We are a start-up that measures how strongly soft crash-test targets reflect radar, and two proving grounds are waiting for our first carts.
We need a self-driving four-wheel test cart with a mast for a satellite antenna; it carries our radar round or toward a target.

1. Radar, supplied by us: 137 × 91 × 31 mm, 0.35 kg with plug. Set between runs: its middle anywhere from 550 to 900 mm above ground, facing ahead or to either side, tilting at least 4° each way.
2. Satellite antenna, 176 mm across with a 5/8-11 UNC thread, at least 1.5 m up with nothing above it. Positions must be good to centimetres.
3. An open 13-inch laptop (305 × 210 mm) that stays put while driving, and 10 kg of instruments on the deck.
4. At least 1.3 m/s on paved tracks. It climbs and holds on a 10° ramp, turns within a 2.5 m outer radius, and keeps all wheels down with one on a 40 mm hump.
5. Three hours on a charge, one of them climbing. Our chargers suit 25.6 V packs; battery draw on the ramp at full speed stays within 560 W.
6. Stops from a button on the cart and by radio; logging continues afterwards. One person can push a dead cart.
7. Works outdoors and survives showers.
8. Passes a door 850 mm wide and 2 m high. At most 1,600 mm long with the radar in any position, and under 100 kg without the deck load.
9. Battery and fuses reachable with hand tools, laptop left in place.
10. Ten carts a year, the first two within four months. Parts and outside work below €9,000 a cart, without radar, satellite equipment and laptop.
11. The maker is a small metal workshop with two fitters and no money for moulds or dies.

The designer's answer:

## The ramp and the leaning antenna

I size for 110 kg: the 100 kg limit plus the deck load. On 10°, with 3 % rolling resistance, the cart needs 110 × 9.81 × 0.203 = 219 N. On 350 mm tyres that is 38 N m at the axle. Mounted equipment is checked at 3 g for jolts.

Centimetre positions rule the layout. With the antenna 1.7 m up, one degree of lean moves it 30 mm.

| Question | Chosen | Rejected |
|---|---|---|
| Turning | Steered front axle | Skid steering: dragging the tyres sideways takes about 0.7 × 1,079 N × 0.39 m = 295 N m, or roughly 178 N m at the wheels, against 38 on the ramp |
| Driving | One motor and a differential | A motor in each rear wheel: a second motor, driver and brake, against the price aim |
| Humps | Rigid frame, rocking front axle | Springs at each wheel: they let the mast lean |
| Frame | Welded steel tube | Bolted aluminium profile: brackets and screws at every corner, against the price aim |
| Radar height | Slide and hand lever | Motor lift: the height is set between runs, so it earns nothing |

Radar and antenna share one mast, over the front axle. The radar then looks out ahead of the wheels.

## Driving and holding

A 400 W motor gives 1.53 N m at 2,500 rpm. Through 30:1 (12:90, then 24:96) that is 46 N m before losses, rated at 40, against 38 needed. Speed is 83 rpm × 1.10 m = 1.53 m/s.

The 2 N m spring brake gives 60 N m at the axle; the ramp asks 33. Its release lever latches, and a rod leads to a knob on the rear panel for pushing.

At the 60 N m peak each half shaft carries 30 N m. Its 17 mm end sees 31 MPa in shear, before the keyway's notch. A 6204 bearing carries each outer end.

Two U-bolts clamp each axle tube to the frame. A pin fixes it lengthwise but has 2.3 mm of play across, which takes up the welded frame's width.

## Steering on a beam that rocks

The servo stands on the beam, so rocking doesn't steer. It gives 28 N m rated; turning the wheels at rest should take about 20, an estimate to be tested. A 75 mm crank and 80 mm knuckle arms set the wheels at 30° and 23°. The outer tyre then runs at 0.78 / sin 23° + 0.155 = 2.15 m.

The body narrows from 360 to 180 mm at the front, because a tyre on full lock swings to within about 155 mm of the centre line.

The beam rocks 5° each way: 610 × tan 5° = 53 mm between the front wheels. It is 40 × 40 × 2.5 tube. At the pivot hole only its top and bottom walls count: 270 N × 305 mm / 3,500 mm³ = 24 MPa at rest, 71 at 3 g.

## Aiming the radar

The mast is a 45 mm slotted profile, so its own groove guides an acetal slider. The radar's middle travels from 480 to 1,000 mm between the mast's foot and a stop block.

- **Height:** 3 N m on the M8 lever gives about 1.9 kN. Two faces at 0.15 friction hold 560 N, against some 50 N from the carriage and its load at 3 g.
- **Yaw:** a 200 mm arm turns 90° each way. Sideways, the radar's face stands 33 mm beyond the mounting plate's end, so the plate stays behind it. A 3 g jolt asks 3.5 N m; the M5 clamp, tightened to 3 kN, holds 3,000 N × 0.15 × 0.022 m = 10 N m.
- **Tilt:** 5° each way, in slots that end the travel. The pivots lie at the radar's mid-depth, so little torque acts.

## Power, stops and cables

One hour at 560 W and two at about 130 W use 820 Wh. The 25.6 V, 40 Ah pack holds 1,024.

Button and radio each open two channels of a safety relay, which drops two contactors in series. Logging is fed ahead of the contactors, so it continues.

Cables that run forward below the deck pass beside the battery, clear of its hatch. The radar cable has slack on the deck for the full lift and comes down the yaw axis, so turning only twists it. The antenna cable is clipped to the mast.

## Ten a year without tooling

| Pieces | Material | Process and what it asks |
|---|---|---|
| 23 frame tubes | S235, 25 × 25 × 2 | Sawn and welded; screw holes drilled afterwards from a jig |
| Frame plates | S235; rear pivot plate S355 | Laser; fits reamed after welding |
| Front beam, forks, knuckles | S355 | Sawn, bent or turned, welded, then reamed in line |
| Panels | 5052, 2 mm | Laser, simple bends; 6.5 mm holes let M5 screws float |
| Deck, hatches, floor | 5052, 3 mm | Flat laser blanks |
| Mast, deck rails | 6063 slotted profile | Sawn; rails drilled, mast tapped |
| Carriage, mast base, clamps | 6061 | Milled from plate or bar |
| Half shafts, kingpins | C45 | Turned and ground; kingpins hardened |
| Antenna stem | 303 stainless | Turned |

Wheels, gearboxes, motors, brake, drivers, battery and switchgear are bought.

## Building it and opening it again

1. Weld and finish the frame and axles.
2. Raise the transaxle and front axle into the frame from below.
3. Fit receiver, floor, belly pan and electronics tray; wire them.
4. Close panels and deck; add rails and mast.
5. Lower in the battery, shut the hatches, screw on the deck straps, then fit laptop and wheels.

The front hatch has four screws and opens on battery, main fuse and fuse block. The laptop stays, with its lid shut; the deck straps are unbuckled, the instruments lifted off and the loose cables above the hatch moved aside.

## Check against the brief

| Target | Verdict |
|---|---|
| Radar 550–900 mm, both sides, 4° tilt | Met: 480–1,000 mm, 90° each way, 5° |
| Antenna above 1.5 m, clear sky | Met: 1,704 mm, on a 5/8-11 UNC stem |
| Centimetre positions | To be tested |
| Laptop stays put | To be tested: feet in holes, two clamps, props behind the lid |
| 10 kg on deck | Strength met: a hatch sees 100 N × 200 / 4 / 333 mm³ = 15 MPa, 45 at 3 g. Loose instruments would slide at a jolt of 10 × 9.81 × 3 = 294 N, so two straps over the front hatch tie them to the deck rails. Pulled to 120 N where they run straight down, or to 240 N where they slope at 30° over low or narrow instruments, their four ends press with 480 N; on an anti-slip mat, at 0.6 friction, that would hold (480 + 98) × 0.6 = 347 N; the mat isn't in the model yet and must be added. The hatch then sees (480 + 294) × 200 / 4 / 333 = 116 MPa at 3 g, and yields at about 160 |
| 1.3 m/s | Met: 1.53 |
| Climb and hold on 10° | Holding met: 60 against 33 N m. Climbing to be tested: 40 against 38 rests on the assumed 3 % rolling resistance, and 4 % would take it all; beyond that the gearbox needs a higher ratio |
| 2.5 m turn | Met: 2.15 m |
| 40 mm hump | Met: 53 mm |
| 25.6 V pack | Met on voltage; the charging socket bears 10 A, so the chargers' current must be asked |
| Three hours, 560 W | To be tested: 219 N × 1.53 m/s = 335 W at the wheels leaves 225 for losses and electronics; if they take more, top speed must come down toward 1.3 m/s. A steady climb would last only 1.8 h |
| Stops, logging, pushing | Provided; to be tested |
| Showers | To be tested: rear vents and the steering notch stay open |
| Door, length | Met: 760 wide with wheels straight, 1,774 high, about 1,415 long at most, with the radar some 15° off ahead |
| Under 100 kg | Estimated at 80 kg; to be weighed |
| Battery and fuse access | Met |
| Ten a year, workshop limits | Tooling limit met: no piece that the shop makes needs a mould or die of its own. Ten a year isn't shown: the fitters' hours per cart must be worked out |
| Four months | Open until suppliers give delivery times; bought drive units and no tooling serve it |
| €9,000 | Not costed; one drive motor, welded tube and hand-set radar serve it |

Beyond the table, one missed need and one open question remain. The steering must survive a kerb met with one wheel at full speed, and that is missed: about 40 / 0.075 = 530 N on one tie rod reaches the gearbox's peak, and such a kerb can exceed it. The model has no overload coupling. Before a cart is handed over, a slipping clutch between servo and crank must be worked out that holds the rated 28 N m yet gives way below that peak. It has to fit into the 66 mm between servo bracket and floor, which crank, encoder ring and tie rods share. The control board is to compare the crank's ring encoder with the servo's own and drop the contactors and the brake's coil when the two are more than 2° apart, so that a broken gearbox stops the cart, as a slipped clutch will; the software for it is still to be written and tried. And the 230 mm measuring height of ISO 19206-3 lies below the mast's foot, so it can't be set. The buyer must be asked whether it is needed; if so, the radar needs a lower bracket ahead of the nose.

design.py (build123d, millimetres) builds the pieces and their assembly, and ends with product, the parts list, where each made piece names the folder of its shop programs. Its other words: bodies: what moves as one, the first standing still; joins: how the copies of a body hold; joints: a tree, each at 0 in the pose drawn; stops: copies that meet at the end of a range; loops: pins that close a linkage; couples: gears, screws, belts and cables; rolls: how it runs on the floor; cables: drawn only; order: each copy with the way it comes from, and how far; show: about six seconds of the product at work; along: threaded on before the wire is fixed; carries: the load of its use; yearly: how many are made in a year; spec: the ratings, loads, sizes and flows of such a product; drives: what moves each axis; tools: tool points with their payload; unit: two parts of one bought reducer or screw. Part 1 of 5:

FILE: design.py
"""Self-driving cart that carries a radar round a test target to scan its radar cross-section.

x runs forward from the rear axle, y to the left, z up from the ground. The mast stands over the steered front axle.
"""

import math

from build123d import *


X, Y, Z = Vector(1, 0, 0), Vector(0, 1, 0), Vector(0, 0, 1)
SIDES = (-1, 1)  # right, left
LOW = (Align.CENTER, Align.CENTER, Align.MIN)
HIGH = (Align.CENTER, Align.CENTER, Align.MAX)

# Standard holes
PITCH = {3: 0.5, 4: 0.7, 5: 0.8, 6: 1, 8: 1.25, 10: 1.5, 12: 1.75, 16: 2}  # ISO 261, coarse
TAP_DRILL = {3: 2.5, 4: 3.3, 5: 4.2, 6: 5, 8: 6.8, 10: 8.5, 12: 10.2}
CLEAR = {3: 3.4, 4: 4.5, 5: 5.5, 6: 6.6, 8: 9, 10: 11, 12: 13.5}  # ISO 273, medium
CLINCH_HOLE = {4: 5.4, 5: 6.4}  # for self-clinching nuts
PANEL_HOLE = 6.5  # lets an M5 screw float 0.75 each way on the welded frame
LEAD_IN = 0.5
BEND_R = {1.5: 1.5, 2: 2, 3: 4, 4: 5, 6: 14}  # inside radius for each thickness; the 6 mm plate is S355

# Wheels: 14 x 6.00-7 tyres on three-stud rims
TYRE_D, TYRE_W = 350, 150
TREAD_BARS, TREAD_DEEP, TREAD_GAP, TREAD_SLANT = 48, 5, 4.5, 14
RIM_D, BEAD_D, RIM_W, WELL_D, RIM_T = 208, 177, 120, 156, 2.5  # 7 inch bead seat
DISC_IN, DISC_T, DISC_BORE = -2, 3, 56  # the disc's inner face, from the tyre's middle
STUDS, STUD_PCD = 3, 110
AXLE_Z = TYRE_D / 2
WHEELBASE, REAR_TRACK, FRONT_TRACK = 780, 580, 610
REAR_CLOCK, FRONT_CLOCK = 60, 107  # where the first stud stands

# Frame of welded square tube
TUBE, TUBE_WALL, TUBE_R = 25, 2, 3
RIVET_NUT_D, RIVET_NUT_L = 7, 9  # M5 rivet nuts take the screws; their holes are drilled from a jig on the welded frame
WELD_VENT = 3  # in each hollow that welds close
FRAME_REAR, FRAME_MID, FRAME_FRONT, FRAME_NOSE = -86, 182, 498, 846
FRAME_Y, NOSE_Y = 178, 88
FRAME_LOW, FRAME_TOP, POST_LOW = 149, 384, 112
RAIL_Y, NOSE_RAIL_Y = FRAME_Y - TUBE / 2, NOSE_Y - TUBE / 2
LOW_RAIL_Z, TOP_RAIL_Z, AXLE_RAIL_Z = FRAME_LOW + TUBE / 2, FRAME_TOP - TUBE / 2, 232.5
NOSE_LOW_END = 660
CROSS_FACE_Y, CROSS_FLAT_Y = 120, 100  # screws in the cross tubes
AXLE_PLATE_T, AXLE_PLATE_L, AXLE_PLATE_W = 6, 80, 76
PIN_SLOT_L, PIN_SLOT_W = 10.3, 8.3  # the saddle's pin floats across the welded frame
AXLE_PLATE_Z = AXLE_RAIL_Z - TUBE / 2 - AXLE_PLATE_T
PLATE_T, THRUST_PLATE_T, PAD_T, LUG_T = 6, 10, 10, 4
GUSSET_T, GUSSET_CLIP, GUSSET_WINDOW = 3, 8, (30, 70)
LUG_W, LUG_END, LUG_LAP = 20, 9, 17  # under the electronics tray

# Panels, deck and floor
PANEL_T, DECK_T, SEAM = 2, 3, 0.5
PANEL_LOW, DECK_Z, REAR_LOW = FRAME_LOW - DECK_T, FRAME_TOP + DECK_T, 108
SIDE_SEAM_X = FRAME_MID + TUBE / 2
NOSE_SEAM_X, NOSE_END = 752, 850
NOTCH_X, NOTCH_Z = 672, 237  # lets the beam and the tie rods out
WINDOW_X, WINDOW_Z, WINDOW_L, WINDOW_H = 684, 369, 74, 24
AXLE_NOTCH = AXLE_PLATE_L + 4
QUARTER_SCREWS = [(-50, TOP_RAIL_Z), (170, TOP_RAIL_Z), (0, AXLE_RAIL_Z), (160, AXLE_RAIL_Z), (FRAME_REAR + TUBE / 2, 130)]
SIDE_SCREW_X, NOSE_SCREW_X, TOWER_SCREW_X = (225, 455), (525, 625), (770, 830)
NOSE_TOP_SCREW_X = 737
REAR_SCREW_Z = (155, 265)
FLOOR_SCREW_X, NOSE_FLOOR_SCREW_X = (245, 340, 435), (560, 640)
VENT_Y, VENT_L, VENT_W, VENT_Z = 88, 126, 11, (139, 163, 187)
STOP_AT, GAUGE_AT, LINK_AT = (120, 303), (-120, 303), (102, 226)  # y and z on the rear panel
CHARGE_AT, SERVICE_AT, KNOB_Y = (18, 222), (-36, 184), -120
ISOLATOR_AT = (-124, 196)
BUTTON_HOLE, GAUGE_HOLE, CHARGE_HOLE, SERVICE_HOLE, GROMMET_HOLE = 22.3, 52.4, 20.2, 16.2, 12
GLANDS_AT, GLANDS = [(520, 0), (700, 0)], (20, 12)  # metric threads
LEAD, GLAND_PCD = 4.5, 8  # each M20 gland seals three leads of this size
GROMMET_AT = (-30, 70)
HATCH_X, HATCH_L, HATCH_W, HATCH_SCREW_X = (383, 92), 222, 308, 102.5  # one over battery and fuses, one over the electronics
OPENING, GASKET_W, GASKET_T, GASKET_FITTED = (180, 286, 6), 8, 4.5, 3  # length, width, corner; standoffs set the squeeze
STANDOFF_D, HATCH_Z = 7.1, DECK_Z + GASKET_FITTED
BELLY_T, BELLY_Z, BELLY_SIDE, BELLY_LIP = 1.5, 106, 150, 25  # the pan under the transaxle
PUCK_AT, PUCK_D, PUCK_H, PUCK_STUD = (672, -38), 40, 15, 12  # the stop radio's aerial, lower than the rails

# Slotted aluminium profiles: size, corner radius, groove opening, lip, groove depth, room under the lips, core hole
PROFILE_20 = (20, 1.5, 6.2, 1.6, 6, 11, 4.2)
PROFILE_40 = (40, 4, 8.2, 4.5, 12.2, 20, 6.8)
PROFILE_45 = (45, 4, 8.2, 4.5, 12.2, 20, 10.2)
EDGE, CROSS, MAST = PROFILE_20[0], PROFILE_40[0], PROFILE_45[0]
RAIL_TOP = DECK_Z + EDGE
EDGE_RAIL_END, NOSE_RAIL_END = FRAME_FRONT + PANEL_T, 855
RAIL_CAPS = [(NOSE_RAIL_END, NOSE_RAIL_Y), (EDGE_RAIL_END, RAIL_Y)]  # cover the sawn front ends
CROSS_RAIL_X, CROSS_RAIL_L, RAIL_SINK = FRAME_REAR + CROSS / 2, 352, 9
EDGE_SCREW_X, NOSE_EDGE_SCREW_X = (120, 290, 445), (540, 690, 815)
LASH_X, LASH_W, LASH_T = (333, 433), 25, 2  # straps that hold the instruments on the front hatch

# Laptop on its tray
LAPTOP_X, LAPTOP_L, LAPTOP_W = -24, 210, 305  # its lid shuts clear of the beacon
LAPTOP_FRONT, LAPTOP_BACK, LAPTOP_FLAT = 28, 55, 25
LID_T, LID_ANGLE = 9, 61
TRAY_T, TRAY_REAR, TRAY_WING_END, TRAY_END, TRAY_W = 2, -42, 95, 270, 351
TRAY_TOP = RAIL_TOP + TRAY_T
PROP_Y, PROP_H, PROP_HOLE = 152, 98, (226, 40, 26)  # x, height, diameter
LEG_Y, LEG_W, LEG_RELIEF = 123, 30, 6  # two legs carry the tray's front edge on the deck
FOOT_D, FOOT_INSET = 14, 20  # the laptop's rubber feet stand in holes of the tray
CLAMP_X, TRAY_SCREW_X = LAPTOP_X + 11, 80
CLAMP_L, CLAMP_W, CLAMP_LIP, CLAMP_REACH = 18, 20, 4, 11
CLAMP_HEEL, CLAMP_GAP = 3, 1  # the gap under its foot lets it squeeze

# Mast
MAST_X, MAST_TOP = 828, 1592
BASE_REAR, BASE_FRONT, BASE_W, BASE_T = 745, 868, 128, EDGE
BASE_BOLT_X, BASE_BOLT_Y = (758, 833), 50
MAST_LOW, MAST_TAP, MAST_SINK, FOOT_SINK = DECK_Z + BASE_T, 36, 13, 8
CHEEK_W, CHEEK_T, CHEEK_H, CHEEK_BEVEL, CHEEK_SINK = 44, 16, 96, 11, 6.5
CHEEK_SCREW_Z, CHEEK_FOOT_PITCH, CHEEK_TAP = (34, 74), 26, 16
CAP_W, CAP_T, CAP_COLLAR, CAP_DEEP = 74, 12, 57, 10
CAP_TOP = MAST_TOP + CAP_T
SLIDE_PLAY = 0.4
ANTENNA_Z, ANTENNA_D, ANTENNA_H = 1704, 176, 70
UNC_D, UNC_PITCH = 15.875, 25.4 / 11  # 5/8-11 UNC, the surveyor's thread
STEM = [(12, 62), (14, 74), (20, 6), (UNC_D, 16)]
STEM_RELIEF = (12.8, 4)  # diameter and width, under the antenna's thread
WHIP_AT, WHIP_H = (768, 21), 329
CLIP_Z, CLIP_OUT = (1110, 1320, 1530), 7  # clips of the coaxial cable, on the mast's left face

# Radar carriage
CARRIAGE_Z, CARRIAGE_H, CARRIAGE_W, CARRIAGE_T, NECK_H = 603, 90, MAST + SLIDE_PLAY, 12, 30
SLIDER_L, SLIDER_PITCH, SLIDER_PAD = 80, 60, 2  # runs in the mast's front groove
CARRIAGE_X = MAST_X + MAST / 2 + SLIDER_PAD
CARRIAGE_BOLT_Y, CARRIAGE_TAP = 12, 14
JAW_T, JAW_H, JAW_SCREW_X, JAW_TAP = 8, 20, (6.5, 18.5), 9
LEVER_Z, LEVER_ANGLE = CARRIAGE_Z + JAW_H / 2, 62
STOP_BLOCK_Z, STOP_BLOCK_L, STOP_BLOCK_W, STOP_BLOCK_T = 1125, 24, 20, 10
SENSOR_X, SENSOR_T, SENSOR_W, SENSOR_H, SENSOR_LOW = 896, 4, 420, 100, 538
SENSOR_HOLE_INSET, SENSOR_GROMMET_AT = 14, (178, 604)
SHELF_W, SHELF_END, SHELF_TOP = 80, 1000, SENSOR_LOW - 8
YAW_X, YAW_RANGE, YAW_SLOT_R = 983, 90, 22  # each way from straight ahead
SWING_L, SWING_W, SWING_T, SWING_SCREW_Y, SWING_TAP = 200, 30, 10, 8, 12  # the arm holds the radar beyond either end of the plate
P_CLIP_X, P_CLIP_T, P_CLIP_SCREW, RADAR_LEAD = 70, 1.2, 11, 6
RADAR_W, RADAR_H, RADAR_T, RADAR_Z, RADAR_SOCKET_Z = 137, 91, 31, 580, -16  # its middle goes from 480 to 1000 above the ground
YOKE_T, YOKE_REACH, YOKE_RIM, YOKE_HOLE = 3, 28, 12, 24
PITCH_RANGE, PITCH_SLOT_R, AIM_PIVOT = 5, 28, 6.1

# Turned pieces are lists of (diameter, length) from the inner end.
# Rear axle
GEARBOX_Y, INPUT_Y, CASE_Y, CASE_WALL = 50, 30, 22, 5
FINAL_MODULE, FINAL_TEETH = 1.25, (24, 96)
FIRST_MODULE, FIRST_TEETH, FIRST_SHIFT = 1, (12, 90), 0.25  # the shift is the pinion's
CAGE_D, CAGE_WALL = 56, 3.5  # the differential's cage, which the lay wheel passes
DRIVE_RATIO = FINAL_TEETH[1] / FINAL_TEETH[0] * FIRST_TEETH[1] / FIRST_TEETH[0]
TRAIN_RISE = 10
LAY_REACH = FINAL_MODULE * sum(FINAL_TEETH) / 2
INPUT_REACH = LAY_REACH + FIRST_MODULE * (sum(FIRST_TEETH) / 2 + FIRST_SHIFT)
MOTOR_FLANGE, MOTOR_HOLES, MOTOR_D, MOTOR_L, MOTOR_CAP, MOTOR_FINS = 100, 82, 88, 98, 18, 28
BRAKE_D, BRAKE_L, BRAKE_PCD, BRAKE_BORE = 76, 37, 66, 10
RELEASE_Z, RELEASE_T, RELEASE_R, RELEASE_SWING = 45, 5, 48, 20  # the lever on the brake's end, which swings each way from upright
RELEASE_ROD_D, RELEASE_ROD_IN, RELEASE_FEED, RELEASE_JOG, RELEASE_BEND_R, RELEASE_THREADS = 6, 10, 50, 30, 15, (20, 11)
CLEVIS_L, KNOB_D, KNOB_H, KNOB_THREAD, KNOB_OUT = 24, 20, 18, 9, 4
AXLE_TUBE_D, AXLE_TUBE_WALL, AXLE_TUBE_Y, AXLE_TUBE_L = 42, 3, 54, 158
FLANGE_PCD = 72
FLANGE_OUT, FLANGE_IN = [(49.95, 4), (90, 8)], [(36, 8), (AXLE_TUBE_D + 0.2, 4)]
HOUSING_Y, HOUSING_OUT = 206, [(57, 52)]
HOUSING_IN = [(AXLE_TUBE_D + 0.2, 6), (36, 17), (40, 9), (47, 20)]  # seats for a 25 x 40 x 7 seal and a 6204 bearing
SEAL_Y, REAR_BEARING_Y = 229, 238
BEARING_6204, BEARING_6004 = (20, 28.6, 47, 14), (20, 27, 42, 12)  # bore, inner ring, outside, width
CLIP_T, CLIP_SLOT, CLIP_STEP = 1.75, 1.85, 2.5  # DIN 472 grooves
SHAFT_Y, SIDE_GEAR_Y = 14, 44  # the shaft's shoulder stays 2 clear of the side gear
HALF_SHAFT = [(16.97, 32), (26, 176), (25, 16), (20.01, 14), (19.97, 42.5), (16, 26.5)]
INNER_KEY, HUB_KEY = (5, 25, 3, 2.3), (6, 32, 3.5, 2.8)  # DIN 6885: width, length, depth in the shaft, depth in the hub
INNER_KEY_Y, HUB_KEY_Y = 28.5, 274
HUB_D, HUB_T, PILOT_D = 130, 8, DISC_BORE - 0.2
REAR_HUB_Y = REAR_BEARING_Y + BEARING_6204[3]
REAR_HUB_OUT, REAR_HUB_IN = [(28, 8), (42, 20), (HUB_D, HUB_T), (PILOT_D, 17)], [(20, 43), (44, 10)]
WASHER_OUT, WASHER_IN = [(26, 3)], [(16.5, 3)]
SADDLE_L, SADDLE_T, SADDLE_LOW, SADDLE_PIN, SADDLE_PIN_IN = 48, 40, 10, 8, 12  # it backs the plate up to the U-bolts
U_BOLT_D, U_BOLT_LEG, U_BOLT_THREAD, U_BOLT_PITCH = 8, 58, 25, 50
U_BOLT_R = (AXLE_TUBE_D + U_BOLT_D) / 2

# Front axle and steering
BEAM, BEAM_WALL, BEAM_R, BEAM_Z, ROCK = 40, 2.5, 4, 195, 5
KINGPIN_Y = 225
BOSS_L, BUSH_D, BUSH_FLANGE, THRUST_T, END_PLAY = 70, 22, 3, 2, 0.8
FORK_GAP = BOSS_L + 2 * BUSH_FLANGE + THRUST_T + END_PLAY
PIN_D, PIN_THREAD, PIN_FLATS, PIN_PROUD = 16, 12, 13, 10
KINGPIN = [(PIN_THREAD, 23), (PIN_D - 0.04, FORK_GAP + PLATE_T + PIN_PROUD)]
PIVOT_OUT, PIVOT_IN = [(32, BOSS_L)], [(BUSH_D, BOSS_L)]
PIVOT_REAR = WHEELBASE - BOSS_L / 2 - BUSH_FLANGE - THRUST_T - END_PLAY / 2  # inner face of the rear pivot plate
TONGUE_R, TONGUE_ROOT, TONGUE_TOP, PIVOT_WINDOW = 22, 26, 231, (110, 80, 315)
BUFFER_Y, BUFFER_H = 70, 15
KNUCKLE, KNUCKLE_LOW, STUB_SOCKET = 35, 155, 4
FORK_BACK, FORK_W = 34, 40
FORK_LOW = KNUCKLE_LOW - BUSH_FLANGE - END_PLAY  # upper face of the lower lug
BEAM_L = 2 * (KINGPIN_Y - FORK_BACK - PLATE_T)
STUB = [(21.9, STUB_SOCKET), (26, 15.5), (19.98, 53.5), (16, 26)]
FRONT_HUB_AT, FRONT_BEARING_AT, SPACER_L = 29, 33, 30  # outward from the kingpin
FRONT_HUB_OUT, FRONT_HUB_IN = [(54, 41), (HUB_D, HUB_T), (PILOT_D, 17)], [(36, 4), (41.98, 62)]  # N7 seat for two 6004 bearings
SPACER_OUT, SPACER_IN = [(26, SPACER_L)], [(20.2, SPACER_L)]
ARM_Z, ARM_T, ARM_BACK, ARM_IN, ARM_ROOT, EYE_R = 196, 10, 80, 10, 28, 12
SERVO_X, CRANK, CRANK_Y, CRANK_R = 625, 75, 20, 18
CRANK_HUB, CRANK_BELOW, CRANK_ABOVE, SERVO_SHAFT = 24.95, 10, 8, 14
STEER, STEER_RATIO, STEER_STOP = 28.5, 100, (11, 44)  # the wheels then stand at 30 and 23 degrees; the arm meets its stop 2 degrees on
SLEEVE_D, SLEEVE_L = 16, 20
BRACKET_REAR, BRACKET_W, BRACKET_WINDOW = 572, 110, (20, 62)
BRACKET_Z = BEAM_Z + BEAM / 2
SERVO_D, SERVO_PILOT, SERVO_PCD, SERVO_GEAR_L, SERVO_MOTOR_L, SERVO_MOTOR_PCD = 60, 40, 52, 72, 66, 70
RING_BORE, RING_D, READER_X, READER_PITCH = 25, 41, -38, 12
BALL_W, ROD_END_L, ROD_END_IN, WASHER_T = 14, 43, 15, 2
ROD_Z = ARM_Z - WASHER_T - BALL_W / 2
ROD_X, ROD_OUTER_Y = SERVO_X + CRANK, KINGPIN_Y - ARM_IN
ROD_GAP = ROD_OUTER_Y - CRANK_Y - 2 * ROD_END_L
TIE_ROD, ROD_FLATS = [(10, 28), (12, ROD_GAP + 2 * ROD_END_IN - 56), (10, 28)], (10, 14)

# Battery and electronics
BATTERY_X, BATTERY_L, BATTERY_W, BATTERY_H = HATCH_X[0], 170, 250, 175
HANDLE_L, HANDLE_W, HANDLE_H, HANDLE_R = 120, 25, 34, 8
PAN_T, PAN_LIP, PAN_Y, BATTERY_PLAY = 2, 18, 142, 1
FOAM_W, FOAM_T, FOAM_FITTED = 10, 6, 4  # the straps squeeze it by a third
BATTERY_Z = FRAME_LOW + PAN_T
STRAP_T, STRAP_W, STRAP_X, STRAP_END, STRAP_ROD_Y, STRAP_ROD_L = 3, 20, 76, 138, 131, 200
STRAP_OUT, STRAP_Z = BATTERY_L / 2 + BATTERY_PLAY + STRAP_T, BATTERY_Z + BATTERY_H + FOAM_FITTED + STRAP_T
PLUS_Y, MINUS_Y = -95, 95
MOUNT_X, MOUNT_Y, MOUNT_H = (0, 155), 138, 15  # inboard of the top rails, where a straight driver reaches
MOUNT_Z = AXLE_RAIL_Z + TUBE / 2 + LUG_T
SHELF_T, SHELF_REAR, SHELF_FRONT, SHELF_Y = 2, -34, 178, 148
SHELF_Z = MOUNT_Z + MOUNT_H + SHELF_T  # top of the electronics tray
EAR, EAR_T = 12, 2
# units with two fixing ears: length, width, height, middle x, middle y, turn
TRACTION, STEER_DRIVER = (120, 72, 42, 250, 76, 90), (54, 50, 32, 250, -28, 0)
CONTACTORS = [(42, 42, 52, 250, y, 0) for y in (-126, -78)]
CONVERTER, SAFETY_RELAY = (70, 50, 28, 15, -100, 0), (84, 50, 28, 122, -104, 0)
SWITCH, STOP_RADIO = (70, 54, 24, 15, 40, 0), (64, 44, 24, 15, -30, 0)
MODEM, ADAPTER = (84, 64, 44, 236, -60, 90), (60, 44, 30, 600, -20, 0)
FUSE_BLOCK, RESISTOR = (72, 44, 28, 0, 0, 0), (30, 26, 14, -80, 0, 0)  # their middles are y and height on the bracket, which faces the battery's hatch
FUSE_X, FUSE_Z, FUSE_Y, FUSE_T, FUSE_FOOT, FUSE_LOW = 256, 352, (-112, 52), 2, 40, 326
FUSE_SCREWS = [(FUSE_X - 26, y) for y in (-92, 32)]
BOX_AT, BOX_L, BOX_W, BOX_H, BOX_WALL, BOX_LID, BOX_POST = (121, 52), 110, 140, 52, 3, 8, 7  # the board's sealed box
BOX_GLAND_X, BOX_GLAND_Z, BOX_BOSS = (-28, 0, 28), 33, 9
BOARD_L, BOARD_W, BOARD_T, BOARD_R, BOARD_INSET = 80, 110, 1.6, 3, 5
BOARD_PLUGS = {"supply": (12, -42), "stop loop": (-12, -42), "brake": (-33, -28), "contactors": (33, -26), "beacon": (-33, 14), "steering angle": (33, 14),
               "drive CAN": (33, 34), "deck CAN": (0, 47), "charger": (-33, 34)}
RECEIVER_X, RECEIVER = 538, (56, 102, 38)
RECEIVER_PLATE_L, RECEIVER_HOLES, RECEIVER_PIN = 66, (44, 92), 4
RECEIVER_Z = FRAME_LOW + TUBE + LUG_T
BEACON_D, BEACON_H = 78, 62


def at(x, y, z, up=Z, right=None):
    """A place whose z points along up."""
    return Location(Plane((x, y, z), x_dir=right or (Y if abs(Vector(up).X) > 0.9 else X), z_dir=up))


def outward(x, y, z, clock=0):
    """A pair of places whose z points away from the cart's middle."""
    return [at(x, side * y, z, side * Y) * Rot(0, 0, clock) for side in SIDES]


def polar(r, angle):
    return r * math.cos(math.radians(angle)), r * math.sin(math.radians(angle))


def both(*values):
    return [s * v for v in values for s in SIDES]


def length(lands):
    return sum(l for d, l in lands)


def outline(lands, bore=False):
    """The (radius, z) corners of a stepped shaft or bore, with a lead-in on every edge that stands out."""
    points, z, way = [], 0, -1 if bore else 1
    for k, (d, l) in enumerate(lands):
        edges = [LEAD_IN if n in (-1, len(lands)) or way * (d - lands[n][0]) > 2 * LEAD_IN + 0.5 else 0 for n in (k - 1, k + 1)]
        points += [(d / 2 - way * edges[0], z), (d / 2, z + edges[0])][not edges[0]:]
        points += [(d / 2, z + l - edges[1]), (d / 2 - way * edges[1], z + l)][not edges[1]:]
        z += l
    return points


def shape(points, radii=0, plane=Plane.XY):
    """A sketch through the points, with one radius for all corners or one for each."""
    with BuildSketch() as flat:
        with BuildLine():
            Polyline(*points, close=True)
        make_face()
        for point, r in zip(points, radii if isinstance(radii, list) else [radii] * len(points)):
            if r:
                fillet(flat.vertices().sort_by_distance((*point, 0))[0], r)
    return plane * Face(flat.face().outer_wire()) if flat.face().normal_at().Z > 0 else plane * -flat.face()


def half_section(outside, inside=None):
    return shape(outline(outside) + (outline(inside, True)[::-1] if inside else [(0, length(outside)), (0, 0)]), plane=Plane.XZ)


def folded(points, t, plane, inside=None):
    """The edge view of sheet that is bent along the points of its middle line."""
    ways = [(Vector(*b) - Vector(*a)).normalized() for a, b in zip(points, points[1:])]
    corners, radii = [], []
    for side in SIDES:
        row = []
        for point, a, b in zip(points, ways[:1] + ways, ways + ways[-1:]):
            spot = Vector(*point) + Z.cross(a + b) * (side * t / 2 / (1 + a.dot(b)))
            turn = side * a.cross(b).Z
            row.append(((spot.X, spot.Y), 0 if abs(turn) < 0.01 else (inside or BEND_R[t]) + t * (turn < 0)))
        corners += [p for p, r in row[::side]]
        radii += [r for p, r in row[::side]]
    return shape(corners, radii, plane)


def holes(d, depth, places):
    """Holes of that depth, each down from its place."""
    with Locations(*places):
        Cylinder(d / 2, depth, align=HIGH, mode=Mode.SUBTRACT)


def tapped(d, depth, places):
    """Blind threads, drilled three pitches deeper."""
    holes(d, depth, places)
    holes(TAP_DRILL[d], depth + 3 * PITCH[d], places)


def disc(d, low, high, x=0, y=0, mode=Mode.ADD):
    with Locations((x, y, low)):
        Cylinder(d / 2, high - low, align=LOW, mode=mode)


def block(l, w, low, high, x=0, y=0, mode=Mode.ADD):
    with Locations((x, y, low)):
        Box(l, w, high - low, align=LOW, mode=mode)


def ears(unit):
    """Where a unit's two fixing screws stand."""
    l, w, h, x, y, turn = unit
    return [(x + dx, y + dy) for dx, dy in (polar(s * (l + EAR) / 2, turn) for s in SIDES)]


LAY_AT, INPUT_AT = polar(LAY_REACH, TRAIN_RISE), polar(INPUT_REACH, TRAIN_RISE)
STUD_AT = [polar(STUD_PCD / 2, k * 360 / STUDS) for k in range(STUDS)]
FLANGE_AT = [polar(FLANGE_PCD / 2, a) for a in range(45, 360, 90)]
SERVO_AT = [polar(SERVO_PCD / 2, a) for a in range(45, 360, 90)]
SERVO_MOTOR_AT = [polar(SERVO_MOTOR_PCD / 2, a) for a in range(45, 360, 90)]
BRAKE_AT = [polar(BRAKE_PCD / 2, a) for a in (30, 150, 270)]
MOTOR_AT = [(x, y) for x in both(MOTOR_HOLES / 2) for y in both(MOTOR_HOLES / 2)]
U_BOLT_AT = [(x, y) for y in both(U_BOLT_PITCH / 2) for x in both(U_BOLT_R)]
STRAP_AT = [(BATTERY_X + x, y) for x in both(STRAP_X) for y in both(STRAP_ROD_Y)]
BOX_POSTS = [(x, y) for x in both(BOX_L / 2 - BOX_POST) for y in both(BOX_W / 2 - BOX_POST)]
BOX_SCREWS = [(BOX_AT[0] + x, BOX_AT[1] + y) for x, y in BOX_POSTS]
GLAND_WAYS = [polar(GLAND_PCD / 2, a) for a in (90, 210, 330)]
BOARD_HOLES = [(x, y) for x in both(BOARD_L / 2 - BOARD_INSET) for y in both(BOARD_W / 2 - BOARD_INSET)]
RECEIVER_AT = [(x, y) for x in both(RECEIVER_HOLES[0] / 2) for y in both(RECEIVER_HOLES[1] / 2)]
RECEIVER_PINS = [(0, y) for y in both(RECEIVER_HOLES[1] / 2)]
BASE_BOLTS = [(x, y) for x in BASE_BOLT_X for y in both(BASE_BOLT_Y)]
CHEEK_FEET = [((MAST + CHEEK_T) / 2 * a - s * b, (MAST + CHEEK_T) / 2 * b + s * a) for a, b in ((1, 0), (0, 1), (-1, 0), (0, -1)) for s in both(CHEEK_FOOT_PITCH / 2)]
FLOOR_UNITS, SHELF_UNITS = (TRACTION, STEER_DRIVER, *CONTACTORS), (CONVERTER, SAFETY_RELAY, SWITCH, STOP_RADIO)
FLOOR_EARS, SHELF_EARS, FUSE_EARS = ([p for unit in units for p in ears(unit)] for units in (FLOOR_UNITS, SHELF_UNITS, (FUSE_BLOCK, RESISTOR)))
FLOOR_SCREWS = ([(x, y) for x in FLOOR_SCREW_X for y in both(RAIL_Y)] + [(x, y) for x in NOSE_FLOOR_SCREW_X for y in both(NOSE_RAIL_Y)]
                + [(FRAME_FRONT - TUBE / 2, y) for y in both(CROSS_FLAT_Y)])
BELLY_SCREWS, BELLY_POSTS = [(SIDE_SEAM_X, y) for y in both(CROSS_FLAT_Y)], [(FRAME_REAR + TUBE / 2, y) for y in both(RAIL_Y)]
HATCH_HOLES = [(x, y) for x in both(HATCH_SCREW_X) for y in both(CROSS_FLAT_Y)]
HATCH_SCREWS = [(middle + x, y) for middle in HATCH_X for x, y in HATCH_HOLES]
EDGE_SCREWS = [(x, y) for x in EDGE_SCREW_X for y in both(RAIL_Y)] + [(x, y) for x in NOSE_EDGE_SCREW_X for y in both(NOSE_RAIL_Y)]
REAR_SCREWS = [(y, z) for z in REAR_SCREW_Z for y in both(RAIL_Y)] + [(y, TOP_RAIL_Z) for y in both(CROSS_FACE_Y)]
SIDE_SCREWS = [(x, z) for x in SIDE_SCREW_X for z in (LOW_RAIL_Z, TOP_RAIL_Z)]
NOSE_SCREWS = [(x, z) for x in NOSE_SCREW_X for z in (LOW_RAIL_Z, TOP_RAIL_Z)] + [(NOSE_TOP_SCREW_X, TOP_RAIL_Z)]
LAPTOP_FEET = [(x, y) for x in (LAPTOP_X + FOOT_INSET, LAPTOP_X + LAPTOP_L - FOOT_INSET) for y in both(LAPTOP_W / 2 - FOOT_INSET)]
TOWER_SCREWS = [(x, TOP_RAIL_Z) for x in TOWER_SCREW_X]
LASH_AT = [(x, y) for x in LASH_X for y in both(RAIL_Y)]
MOUNTS = [(x, y) for x in MOUNT_X for y in both(MOUNT_Y)]
RELEASE_AT = polar(RELEASE_R, 90 - RELEASE_SWING)
CLEVIS_AT = (INPUT_AT[0] + RELEASE_AT[0], -INPUT_Y - RELEASE_Z - RELEASE_T / 2, AXLE_Z + INPUT_AT[1] + RELEASE_AT[1])
KNOB_AT = (KNOB_Y, CLEVIS_AT[2])


# ---- Frame. Each tube lies along x from its origin. Holes that pass both walls let one piece serve both sides.

TOP_RAIL_L = FRAME_FRONT - TUBE - FRAME_REAR
LOW_RAIL_L = FRAME_FRONT - TUBE - FRAME_MID
AXLE_RAIL_L = FRAME_MID - FRAME_REAR - TUBE
CROSS_L = 2 * (FRAME_Y - TUBE)
POST_L = FRAME_TOP - FRAME_LOW - 2 * TUBE
FRONT_POST_L = FRAME_TOP - FRAME_LOW
REAR_POST_L = FRAME_TOP - TUBE - POST_LOW
NOSE_TOP_L = FRAME_NOSE - FRAME_FRONT
NOSE_LOW_L = NOSE_LOW_END - FRAME_FRONT


def box_section(size, wall, r):
    with BuildSketch(Plane.YZ) as section:
        RectangleRounded(size, size, r)
        RectangleRounded(size - 2 * wall, size - 2 * wall, r - wall, mode=Mode.SUBTRACT)
    return section.sketch


def frame_tube(long, start=0, across=(), upright=(), top=(), bottom=()):
    """across and upright pass both walls; top and bottom are (x, diameter) in one wall."""
    with BuildPart() as tube:
        extrude(box_section(TUBE, TUBE_WALL, TUBE_R), amount=long, dir=X)
        for x in across:
            holes(RIVET_NUT_D, TUBE, [at(x - start, -TUBE / 2, 0, -Y)])
        for x in upright:
            holes(RIVET_NUT_D, TUBE, [at(x - start, 0, TUBE / 2)])
        for way, row in ((1, top), (-1, bottom)):
            for x, d in row:
                holes(d, 2 * TUBE_WALL, [at(x - start, 0, way * TUBE / 2, way * Z)])
    return tube.part


def make_top_rail():
    return frame_tube(TOP_RAIL_L, FRAME_REAR, across=[x for x, z in QUARTER_SCREWS + SIDE_SCREWS if z == TOP_RAIL_Z], top=[(x, RIVET_NUT_D) for x in (CROSS_RAIL_X, *EDGE_SCREW_X)])


def make_bottom_rail():
    return frame_tube(LOW_RAIL_L, FRAME_MID, across=SIDE_SCREW_X, bottom=[(x, RIVET_NUT_D) for x in FLOOR_SCREW_X])


def make_axle_rail():
    return frame_tube(AXLE_RAIL_L, FRAME_REAR + TUBE, across=[x for x, z in QUARTER_SCREWS if z == AXLE_RAIL_Z], top=[(FRAME_MID / 2, WELD_VENT)])


def make_cross_tube():
    return frame_tube(CROSS_L, -CROSS_L / 2, across=both(CROSS_FACE_Y), upright=both(CROSS_FLAT_Y), bottom=[(0, WELD_VENT)])


def make_post():
    return frame_tube(POST_L, top=[(POST_L / 2, WELD_VENT)])


def make_front_post():
    return frame_tube(FRONT_POST_L)


def make_rear_post():
    return frame_tube(REAR_POST_L, POST_LOW, across=[QUARTER_SCREWS[-1][1]], top=[(z, RIVET_NUT_D) for z in REAR_SCREW_Z])


def make_nose_top_rail():
    return frame_tube(NOSE_TOP_L, FRAME_FRONT, across=(*NOSE_SCREW_X, NOSE_TOP_SCREW_X, *TOWER_SCREW_X), top=[(x, RIVET_NUT_D) for x in NOSE_EDGE_SCREW_X])


def make_nose_bottom_rail():
    return frame_tube(NOSE_LOW_L, FRAME_FRONT, across=NOSE_SCREW_X, bottom=[(x, RIVET_NUT_D) for x in NOSE_FLOOR_SCREW_X])


def make_axle_plate():
    with BuildPart() as plate:
        with BuildSketch():
            RectangleRounded(AXLE_PLATE_L, AXLE_PLATE_W, 6)
            SlotOverall(PIN_SLOT_L, PIN_SLOT_W, rotation=90, mode=Mode.SUBTRACT)  # takes the saddle's pin
        extrude(amount=AXLE_PLATE_T)
        holes(CLEAR[8], AXLE_PLATE_T, [(x, y, AXLE_PLATE_T) for x, y in U_BOLT_AT])
    return plate.part


def make_mount_lug():
    """Laps the axle rail, which lies toward +y; the origin is under its thread."""
    long = LUG_END + FRAME_Y - TUBE - MOUNT_Y + LUG_LAP
    with BuildPart() as lug:
        with BuildSketch():
            with Locations((0, long / 2 - LUG_END)):
                RectangleRounded(LUG_W, long, 3)
        extrude(amount=LUG_T)
        holes(4, LUG_T, [(0, 0, LUG_T)])
    return lug.part


def pivot_plate(t, bore):
    """Hangs between the nose rails, under the mast pad; the origin is on the pivot."""
    half = [(TONGUE_R, 0), (TONGUE_ROOT, TONGUE_TOP - BEAM_Z), (NOSE_Y - 2, NOTCH_Z - BEAM_Z), (NOSE_Y - 2, FRAME_TOP - TUBE - BEAM_Z),
            (NOSE_Y - TUBE, FRAME_TOP - TUBE - BEAM_Z), (NOSE_Y - TUBE, FRAME_TOP - PAD_T - BEAM_Z)]
    wide, high, z = PIVOT_WINDOW
    with BuildPart() as plate:
        extrude(shape(half + [(-y, z) for y, z in half[::-1]], [0, 8, 0, 0, 0, 0, 0, 0, 0, 0, 8, 0], Plane.YZ), amount=t, dir=X)
        with BuildSketch(Plane.YZ):
            Circle(TONGUE_R)
        extrude(amount=t)
        with BuildSketch(Plane.YZ):
            with Locations((0, z - BEAM_Z)):
                RectangleRounded(wide, high, 15)  # saves weight
        extrude(amount=t, mode=Mode.SUBTRACT)
        holes(bore, t, [at(t, 0, 0, X)])
    return plate.part


def make_rear_pivot_plate():
    """Takes the axle's thrust when the front wheels meet a kerb."""
    return pivot_plate(THRUST_PLATE_T, PIN_D)


def make_front_pivot_plate():
    return pivot_plate(PLATE_T, PIN_THREAD + 0.2)


def make_buffer_plate():
    with BuildPart() as plate:
        with BuildSketch():
            Rectangle(FORK_GAP, 2 * NOSE_Y - 8)
            RectangleRounded(FORK_GAP - 30, 2 * BUFFER_Y - 36, 12, mode=Mode.SUBTRACT)
        extrude(amount=PLATE_T)
        holes(6, PLATE_T, [(0, y, PLATE_T) for y in both(BUFFER_Y)])
    return plate.part


PAD_REAR = PIVOT_REAR - THRUST_PLATE_T


def make_nose_gusset():
    """Fills the bay between nose post, top rail and rear pivot plate, and so leads the thrust to both rails."""
    long, high = PAD_REAR - NOSE_LOW_END, FRAME_TOP - TUBE - NOTCH_Z
    with BuildPart() as gusset:
        with BuildSketch(Plane.XZ) as flat:
            with Locations((long / 2, high / 2)):
                Rectangle(long, high)
                chamfer(flat.vertices().group_by(Axis.Y)[-1], GUSSET_CLIP)  # clear of the welds in the corners
                RectangleRounded(*GUSSET_WINDOW, 12, mode=Mode.SUBTRACT)
        extrude(amount=GUSSET_T / 2, both=True)
    return gusset.part


def make_mast_pad():
    with BuildPart() as pad:
        block(FRAME_NOSE - PAD_REAR, 2 * (NOSE_Y - TUBE), 0, PAD_T, (FRAME_NOSE - PAD_REAR) / 2)
        with BuildSketch():
            with Locations((THRUST_PLATE_T + FORK_GAP / 2, 0)):
                RectangleRounded(FORK_GAP - 24, 2 * BASE_BOLT_Y - 30, 12)
        extrude(amount=PAD_T, mode=Mode.SUBTRACT)
        holes(8, PAD_T, [(x - PAD_REAR, y, PAD_T) for x, y in BASE_BOLTS])
    return pad.part


# ---- Panels. Their origins lie on the ground below the rear axle, moved out to the panel's face.

def make_rear_panel():
    with BuildPart() as panel:
        with BuildSketch(Plane.YZ):
            with Locations((0, (REAR_LOW + DECK_Z) / 2)):
                RectangleRounded(2 * (FRAME_Y + PANEL_T), DECK_Z - REAR_LOW, 3)
            with Locations(*[(VENT_Y, z) for z in VENT_Z]):
                SlotOverall(VENT_L, VENT_W, mode=Mode.SUBTRACT)
            for spots, d in (([STOP_AT, ISOLATOR_AT, LINK_AT], BUTTON_HOLE), ([GAUGE_AT], GAUGE_HOLE), ([CHARGE_AT], CHARGE_HOLE), ([SERVICE_AT], SERVICE_HOLE),
                             ([KNOB_AT], GROMMET_HOLE), (REAR_SCREWS, PANEL_HOLE)):
                with Locations(*spots):
                    Circle(d / 2, mode=Mode.SUBTRACT)
        extrude(amount=PANEL_T)
    return panel.part


def make_quarter_panel():
    rear, front, notch, top = FRAME_REAR + SEAM, SIDE_SEAM_X - SEAM, AXLE_NOTCH / 2, AXLE_PLATE_Z + AXLE_PLATE_T + 1
    with BuildPart() as panel:
        extrude(shape([(rear, REAR_LOW), (-notch, REAR_LOW), (-notch, top), (notch, top), (notch, PANEL_LOW), (front, PANEL_LOW), (front, DECK_Z), (rear, DECK_Z)],
                      [2, 8, 2, 2, 8, 1, 1, 2], Plane.XZ), amount=PANEL_T, dir=Y)
        holes(PANEL_HOLE, PANEL_T, [at(x, 0, z, -Y) for x, z in QUARTER_SCREWS])
    return panel.part


PANEL_MID = (PANEL_LOW + DECK_Z) / 2


def make_side_panel():
    """Wraps the body's front corner; turned over, it is the left one. The origin is at half height."""
    y, x = -FRAME_Y - PANEL_T / 2, FRAME_FRONT + PANEL_T / 2
    with BuildPart() as panel:
        extrude(folded([(SIDE_SEAM_X + SEAM, y), (x, y), (x, -NOSE_Y - SEAM)], PANEL_T, Plane.XY), amount=DECK_Z - PANEL_MID, both=True)
        holes(PANEL_HOLE, PANEL_T, [at(x, -FRAME_Y - PANEL_T, z - PANEL_MID, -Y) for x, z in SIDE_SCREWS])
        holes(PANEL_HOLE, PANEL_T, [at(FRAME_FRONT + PANEL_T, -CROSS_FACE_Y, z, X) for z in both(TOP_RAIL_Z - PANEL_MID)])
    return panel.part


def make_nose_panel():
    rear, front = FRAME_FRONT + PANEL_T + SEAM, NOSE_SEAM_X - SEAM
    with BuildPart() as panel:
        extrude(shape([(rear, PANEL_LOW), (NOTCH_X, PANEL_LOW), (NOTCH_X, NOTCH_Z), (front, NOTCH_Z), (front, DECK_Z), (rear, DECK_Z)], [1, 4, 4, 1, 1, 1], Plane.XZ), amount=PANEL_T, dir=Y)
        with BuildSketch(Plane.XZ):
            with Locations((WINDOW_X, WINDOW_Z)):
                RectangleRounded(WINDOW_L, WINDOW_H, 3)
        extrude(amount=-PANEL_T, mode=Mode.SUBTRACT)
        holes(PANEL_HOLE, PANEL_T, [at(x, 0, z, -Y) for x, z in NOSE_SCREWS])
    return panel.part


def make_tower_cover():
    x, y = NOSE_END - PANEL_T / 2, NOSE_Y + PANEL_T / 2
    with BuildPart() as cover:
        extrude(folded([(NOSE_SEAM_X + SEAM, -y), (x, -y), (x, y), (NOSE_SEAM_X + SEAM, y)], PANEL_T, Plane.XY.offset(NOTCH_Z)), amount=DECK_Z - NOTCH_Z, dir=Z)
        holes(PANEL_HOLE, PANEL_T, [at(x, s * (NOSE_Y + PANEL_T), TOP_RAIL_Z, s * Y) for x in TOWER_SCREW_X for s in SIDES])
    return cover.part


BODY_END, BODY_Y = FRAME_FRONT - SEAM, FRAME_Y - SEAM  # deck and floor end just inside the panels


def level_plate(half, radii, *rows, openings=()):
    """half is the left half of its outline, with a radius for each corner; rows are (places, diameter) of holes."""
    with BuildPart() as plate:
        extrude(shape(half + [(x, -y) for x, y in half[::-1]], radii + radii[::-1]), amount=DECK_T, dir=Z)
        for x in openings:
            with BuildSketch():
                with Locations((x, 0)):
                    RectangleRounded(*OPENING)
            extrude(amount=DECK_T, mode=Mode.SUBTRACT)
        for spots, d in rows:
            holes(d, DECK_T, [(x, y, DECK_T) for x, y in spots])
    return plate.part


def make_deck():
    """One plate from the rear panel to the tower, so that no seam lets rain in."""
    return level_plate([(FRAME_REAR + SEAM, BODY_Y), (BODY_END, BODY_Y), (BODY_END, NOSE_Y - SEAM), (NOSE_END - PANEL_T - SEAM, NOSE_Y - SEAM)], [2, 3, 0, 2],
                       (EDGE_SCREWS + [(CROSS_RAIL_X, y) for y in both(RAIL_Y)], PANEL_HOLE), (BASE_BOLTS, CLEAR[8]), (HATCH_SCREWS, STANDOFF_D), (FUSE_SCREWS, CLEAR[4]),
                       (ears(ADAPTER), CLINCH_HOLE[4]), ([GROMMET_AT], GROMMET_HOLE), *[([spot], d + 0.2) for spot, d in (*zip(GLANDS_AT, GLANDS), (PUCK_AT, PUCK_STUD))], openings=HATCH_X)


def make_hatch():
    """Laps its opening all round, and lifts out between the edge rails."""
    return level_plate([(x, HATCH_W / 2) for x in both(HATCH_L / 2)], [6, 6], (HATCH_HOLES, CLEAR[5]))


def make_hatch_gasket():
    l, w, r = OPENING
    with BuildPart() as gasket:
        with BuildSketch():
            RectangleRounded(l + 2 * GASKET_W, w + 2 * GASKET_W, r + GASKET_W)
            RectangleRounded(l, w, r, mode=Mode.SUBTRACT)
        extrude(amount=GASKET_T)  # its free thickness: the hatch squeezes it by a third
    return gasket.part


def make_floor():
    return level_plate([(FRAME_MID, BODY_Y), (BODY_END, BODY_Y), (BODY_END, NOSE_Y - SEAM), (NOSE_LOW_END, NOSE_Y - SEAM)], [2, 3, 0, 2],
                       (FLOOR_SCREWS + BELLY_SCREWS, PANEL_HOLE), (FLOOR_EARS, CLINCH_HOLE[4]), (STRAP_AT, CLINCH_HOLE[5]))


def make_belly_pan():
    """Closes the rear bay against spray and grit. Its front steps up under the floor, and it drains at its open corners."""
    t, bend = BELLY_T, BELLY_T + BEND_R[BELLY_T]
    low, rear, wall, y = BELLY_Z - t / 2, FRAME_REAR + SEAM, FRAME_MID - t / 2, BODY_Y - t / 2
    side_rear, side_front = FRAME_REAR + TUBE + 3, FRAME_MID - 2 * bend
    with BuildPart() as pan:
        block(FRAME_MID - bend - rear, 2 * (BODY_Y - bend), BELLY_Z - t, BELLY_Z, (FRAME_MID - bend + rear) / 2)
        extrude(folded([(-y, BELLY_SIDE), (-y, low), (y, low), (y, BELLY_SIDE)], t, Plane.YZ.offset(side_rear)), amount=side_front - side_rear, dir=X)
        extrude(folded([(0, low), (wall, low), (wall, PANEL_LOW - t / 2), (FRAME_MID + BELLY_LIP, PANEL_LOW - t / 2)], t, Plane.XZ), amount=BODY_Y - 2 * bend, both=True)
        holes(PANEL_HOLE, t, [(*spot, PANEL_LOW) for spot in BELLY_SCREWS])
        holes(PANEL_HOLE + 1, t, [(*spot, BELLY_Z) for spot in BELLY_POSTS])
    return pan.part


# ---- Deck rails and laptop tray

def profile(sizes, plane):
    size, r, mouth, lip, deep, room, core = sizes
    face, floor = size / 2, size / 2 - deep
    foot = floor - size / 25  # leaves the diagonal webs
    groove = [(face + 1, mouth / 2), (face - lip, mouth / 2), (face - lip, room / 2), (floor + room / 2 - foot, room / 2), (floor, foot)]
    with BuildSketch(plane) as section:
        RectangleRounded(size, size, r)
        with PolarLocations(0, 4):
            Polygon(*[(a, -b) for a, b in groove[::-1]], *groove, align=None, mode=Mode.SUBTRACT)
        Circle(core / 2, mode=Mode.SUBTRACT)
    return section.sketch


def rail(sizes, start, end, screws, passing=()):
    """The screws' heads are sunk to the groove's floor, where they bear on the core. Those in passing only go through."""
    with BuildPart() as bar:
        extrude(profile(sizes, Plane.YZ), amount=end - start, dir=X)
        for d, deep, row in ((CLEAR[5], sizes[0], (*screws, *passing)), (RAIL_SINK, sizes[4], screws)):
            holes(d, deep, [(x - start, 0, sizes[0] / 2) for x in row])
    return bar.part


def make_edge_rail():
    return rail(PROFILE_20, FRAME_REAR, EDGE_RAIL_END, EDGE_SCREW_X, passing=[CROSS_RAIL_X])


def make_nose_edge_rail():
    return rail(PROFILE_20, EDGE_RAIL_END, NOSE_RAIL_END, NOSE_EDGE_SCREW_X)


def make_cross_rail():
    return rail(PROFILE_40, -CROSS_RAIL_L / 2, CROSS_RAIL_L / 2, both(RAIL_Y))


HINGE_X, HINGE_Z = LAPTOP_X + LAPTOP_L, LAPTOP_BACK  # above the tray


def make_laptop_tray():
    """Its two props stand a degree behind the open lid, and catch it when the ride shakes it."""
    flat = PROP_Y - TRAY_T - BEND_R[TRAY_T]
    half = [(TRAY_REAR, TRAY_W / 2), (TRAY_WING_END, TRAY_W / 2), (TRAY_WING_END, flat), (TRAY_END, flat)]
    foot = HINGE_X + LID_T / math.sin(math.radians(LID_ANGLE)) + 1
    peak = foot + (PROP_H - TRAY_T - HINGE_Z) / math.tan(math.radians(LID_ANGLE))
    prop = [(foot, 0), (TRAY_END, 0), (TRAY_END, 16), (peak + 14, PROP_H), (peak, PROP_H), (foot, TRAY_T + HINGE_Z)]
    y = PROP_Y - TRAY_T / 2
    leg = [(TRAY_END - LEG_RELIEF, TRAY_T / 2), (TRAY_END - TRAY_T / 2, TRAY_T / 2), (TRAY_END - TRAY_T / 2, -EDGE)]
    with BuildPart() as tray:
        extrude(folded([(-y, PROP_H), (-y, TRAY_T / 2), (y, TRAY_T / 2), (y, PROP_H)], TRAY_T, Plane.YZ.offset(foot)), amount=TRAY_END - foot, dir=X)
        extrude(shape(prop, [0, 0, 4, 4, 2, 0], Plane.XZ), amount=PROP_Y, both=True, mode=Mode.INTERSECT)
        extrude(shape(half + [(x, -y) for x, y in half[::-1]], [4, 4, 2, 0, 0, 2, 4, 4]), amount=TRAY_T, dir=Z)
        with BuildSketch():
            with Locations((LAPTOP_X + LAPTOP_L / 2, 0)):
                RectangleRounded(LAPTOP_L - 70, LAPTOP_W - 90, 20)  # cooling air for the laptop
            with Locations([(TRAY_END, y) for y in both(LEG_Y)]):
                Rectangle(2 * (TRAY_T + BEND_R[TRAY_T]), LEG_W)
                with GridLocations(0, LEG_W + TRAY_T, 1, 2):
                    SlotOverall(2 * LEG_RELIEF, TRAY_T)  # relief beside each leg's bend
        extrude(amount=TRAY_T, mode=Mode.SUBTRACT)
        for middle in both(LEG_Y):
            extrude(folded(leg, TRAY_T, Plane.XZ.offset(middle)), amount=LEG_W / 2, both=True)
        holes(FOOT_D + 0.5, TRAY_T, [(x, y, TRAY_T) for x, y in LAPTOP_FEET])
        holes(PROP_HOLE[2], 2 * PROP_Y, [at(PROP_HOLE[0], PROP_Y, PROP_HOLE[1], Y)])
        holes(CLEAR[5], TRAY_T, [(x, y, TRAY_T) for x in (CLAMP_X, TRAY_SCREW_X) for y in both(RAIL_Y)])
        holes(CLINCH_HOLE[4], TRAY_T, [(x, y, TRAY_T) for x, y in ears(MODEM)])
    return tray.part


CLAMP_IN = RAIL_Y - LAPTOP_W / 2 - 3  # from its screw to the face beside the laptop
CLAMP_TOP = LAPTOP_FRONT + CLAMP_LIP


def make_laptop_clamp():
    """A strap clamp: its heel stands on the tray and its lip on the laptop's edge."""
    heel = CLAMP_W - CLAMP_IN
    with BuildPart() as clamp:
        extrude(shape([(heel, 0), (heel, CLAMP_TOP), (-CLAMP_IN - CLAMP_REACH, CLAMP_TOP), (-CLAMP_IN - CLAMP_REACH, LAPTOP_FRONT), (-CLAMP_IN, LAPTOP_FRONT),
                       (-CLAMP_IN, CLAMP_GAP), (heel - CLAMP_HEEL, CLAMP_GAP), (heel - CLAMP_HEEL, 0)], [0, 2, 2, 0, 2.5, 0, 0, 0], Plane.YZ), amount=CLAMP_L / 2, both=True)
        holes(CLEAR[5], CLAMP_TOP, [(0, 0, CLAMP_TOP)])
    return clamp.part

# ---- Mast

def make_mast_base():
    """The origin is under the mast's middle."""
    with BuildPart() as base:
        with BuildSketch():
            with Locations(((BASE_REAR + BASE_FRONT) / 2 - MAST_X, 0)):
                RectangleRounded(BASE_FRONT - BASE_REAR, BASE_W, 6)
        extrude(amount=BASE_T)
        for d, sink, deep, spots in ((12, 20, MAST_SINK, [(0, 0)]), (6, 11, FOOT_SINK, CHEEK_FEET)):
            holes(CLEAR[d], BASE_T, [(x, y, BASE_T) for x, y in spots])
            holes(sink, deep, [at(x, y, 0, -Z) for x, y in spots])
        holes(CLEAR[8], BASE_T, [(x - MAST_X, y, BASE_T) for x, y in BASE_BOLTS])
        holes(8, BASE_T, [(WHIP_AT[0] - MAST_X, WHIP_AT[1], BASE_T)])
    return base.part


def make_mast():
    with BuildPart() as mast:
        extrude(profile(PROFILE_45, Plane.XY), amount=MAST_TOP - MAST_LOW)
        holes(12, MAST_TAP, [at(0, 0, 0, -Z), at(0, 0, MAST_TOP - MAST_LOW)])
    return mast.part


def make_foot_cheek():
    """Lies against the mast at x = 0."""
    with BuildPart() as cheek:
        block(CHEEK_T, CHEEK_W, 0, CHEEK_H, CHEEK_T / 2)
        chamfer(cheek.edges().filter_by(Axis.Y).group_by(Axis.Z)[-1].sort_by(Axis.X)[-1], CHEEK_BEVEL)
        holes(CLEAR[6], CHEEK_T, [at(CHEEK_T, 0, z, X) for z in CHEEK_SCREW_Z])
        holes(11, CHEEK_SINK, [at(CHEEK_T, 0, z, X) for z in CHEEK_SCREW_Z])
        tapped(6, CHEEK_TAP, [at(CHEEK_T / 2, y, 0, -Z) for y in both(CHEEK_FOOT_PITCH / 2)])
    return cheek.part


def mast_room():
    with BuildSketch() as room:
        RectangleRounded(MAST + SLIDE_PLAY, MAST + SLIDE_PLAY, PROFILE_45[1] + SLIDE_PLAY / 2)
    return room.sketch


def make_mast_cap():
    """The mast's end lies at z = 0."""
    with BuildPart() as cap:
        with BuildSketch():
            RectangleRounded(CAP_W, CAP_W, 6)
        extrude(amount=CAP_T)
        with BuildSketch():
            RectangleRounded(CAP_COLLAR, CAP_COLLAR, 8)
        extrude(amount=-CAP_DEEP)
        extrude(mast_room(), amount=-CAP_DEEP, mode=Mode.SUBTRACT)
        holes(CLEAR[12], CAP_T, [(0, 0, CAP_T)])
    return cap.part


def turned(outside, inside=None):
    with BuildPart() as piece:
        revolve(half_section(outside, inside), Axis.Z)
    return piece.part


def make_antenna_stem():
    collar = length(STEM[:-1])
    with BuildPart() as stem:
        revolve(half_section(STEM), Axis.Z)
        disc(UNC_D + 1, collar, collar + STEM_RELIEF[1], mode=Mode.SUBTRACT)
        disc(STEM_RELIEF[0], collar, collar + STEM_RELIEF[1])
    return stem.part


NECK_END = SENSOR_X - CARRIAGE_X
SLIDER_SCREW_Z = [CARRIAGE_H / 2 + z for z in both(SLIDER_PITCH / 2)]


def make_carriage():
    """Its back is screwed to the slider, and its neck carries the sensor plate. The origin is under its back."""
    with BuildPart() as carriage:
        extrude(shape([(0, 0), (NECK_END, 0), (NECK_END, NECK_H), (CARRIAGE_T, NECK_H), (CARRIAGE_T, CARRIAGE_H), (0, CARRIAGE_H)], [0, 0, 0, 10, 3, 0], Plane.XZ), amount=CARRIAGE_W / 2, both=True)
        holes(CLEAR[6], NECK_END, [at(NECK_END, 0, z, X) for z in SLIDER_SCREW_Z])
        holes(11, NECK_END - CARRIAGE_T, [at(NECK_END, 0, SLIDER_SCREW_Z[0], X)])
        tapped(8, CARRIAGE_TAP, [at(NECK_END, y, NECK_H / 2, X) for y in both(CARRIAGE_BOLT_Y)])
        tapped(5, JAW_TAP, [at(x, -CARRIAGE_W / 2, JAW_H / 2, -Y) for x in JAW_SCREW_X])
    return carriage.part


def make_carriage_jaw():
    """The lever draws it and a slot nut together on the lips of the mast's right groove. The origin is on the lever's axis."""
    screws = [CARRIAGE_X - MAST_X + x for x in JAW_SCREW_X]
    with BuildPart() as jaw:
        with BuildSketch():
            with Locations((screws[-1] / 2, 0)):
                RectangleRounded(screws[-1] + JAW_H, JAW_H, 3)
        extrude(amount=JAW_T)
        holes(CLEAR[8], JAW_T, [(0, 0, JAW_T)])
        holes(CLEAR[5], JAW_T, [(x, 0, JAW_T) for x in screws])
    return jaw.part


def make_stop_block():
    with BuildPart() as stop:
        with BuildSketch():
            RectangleRounded(STOP_BLOCK_W, STOP_BLOCK_L, 3)
        extrude(amount=STOP_BLOCK_T)
        holes(CLEAR[6], STOP_BLOCK_T, [(0, 0, STOP_BLOCK_T)])
    return stop.part
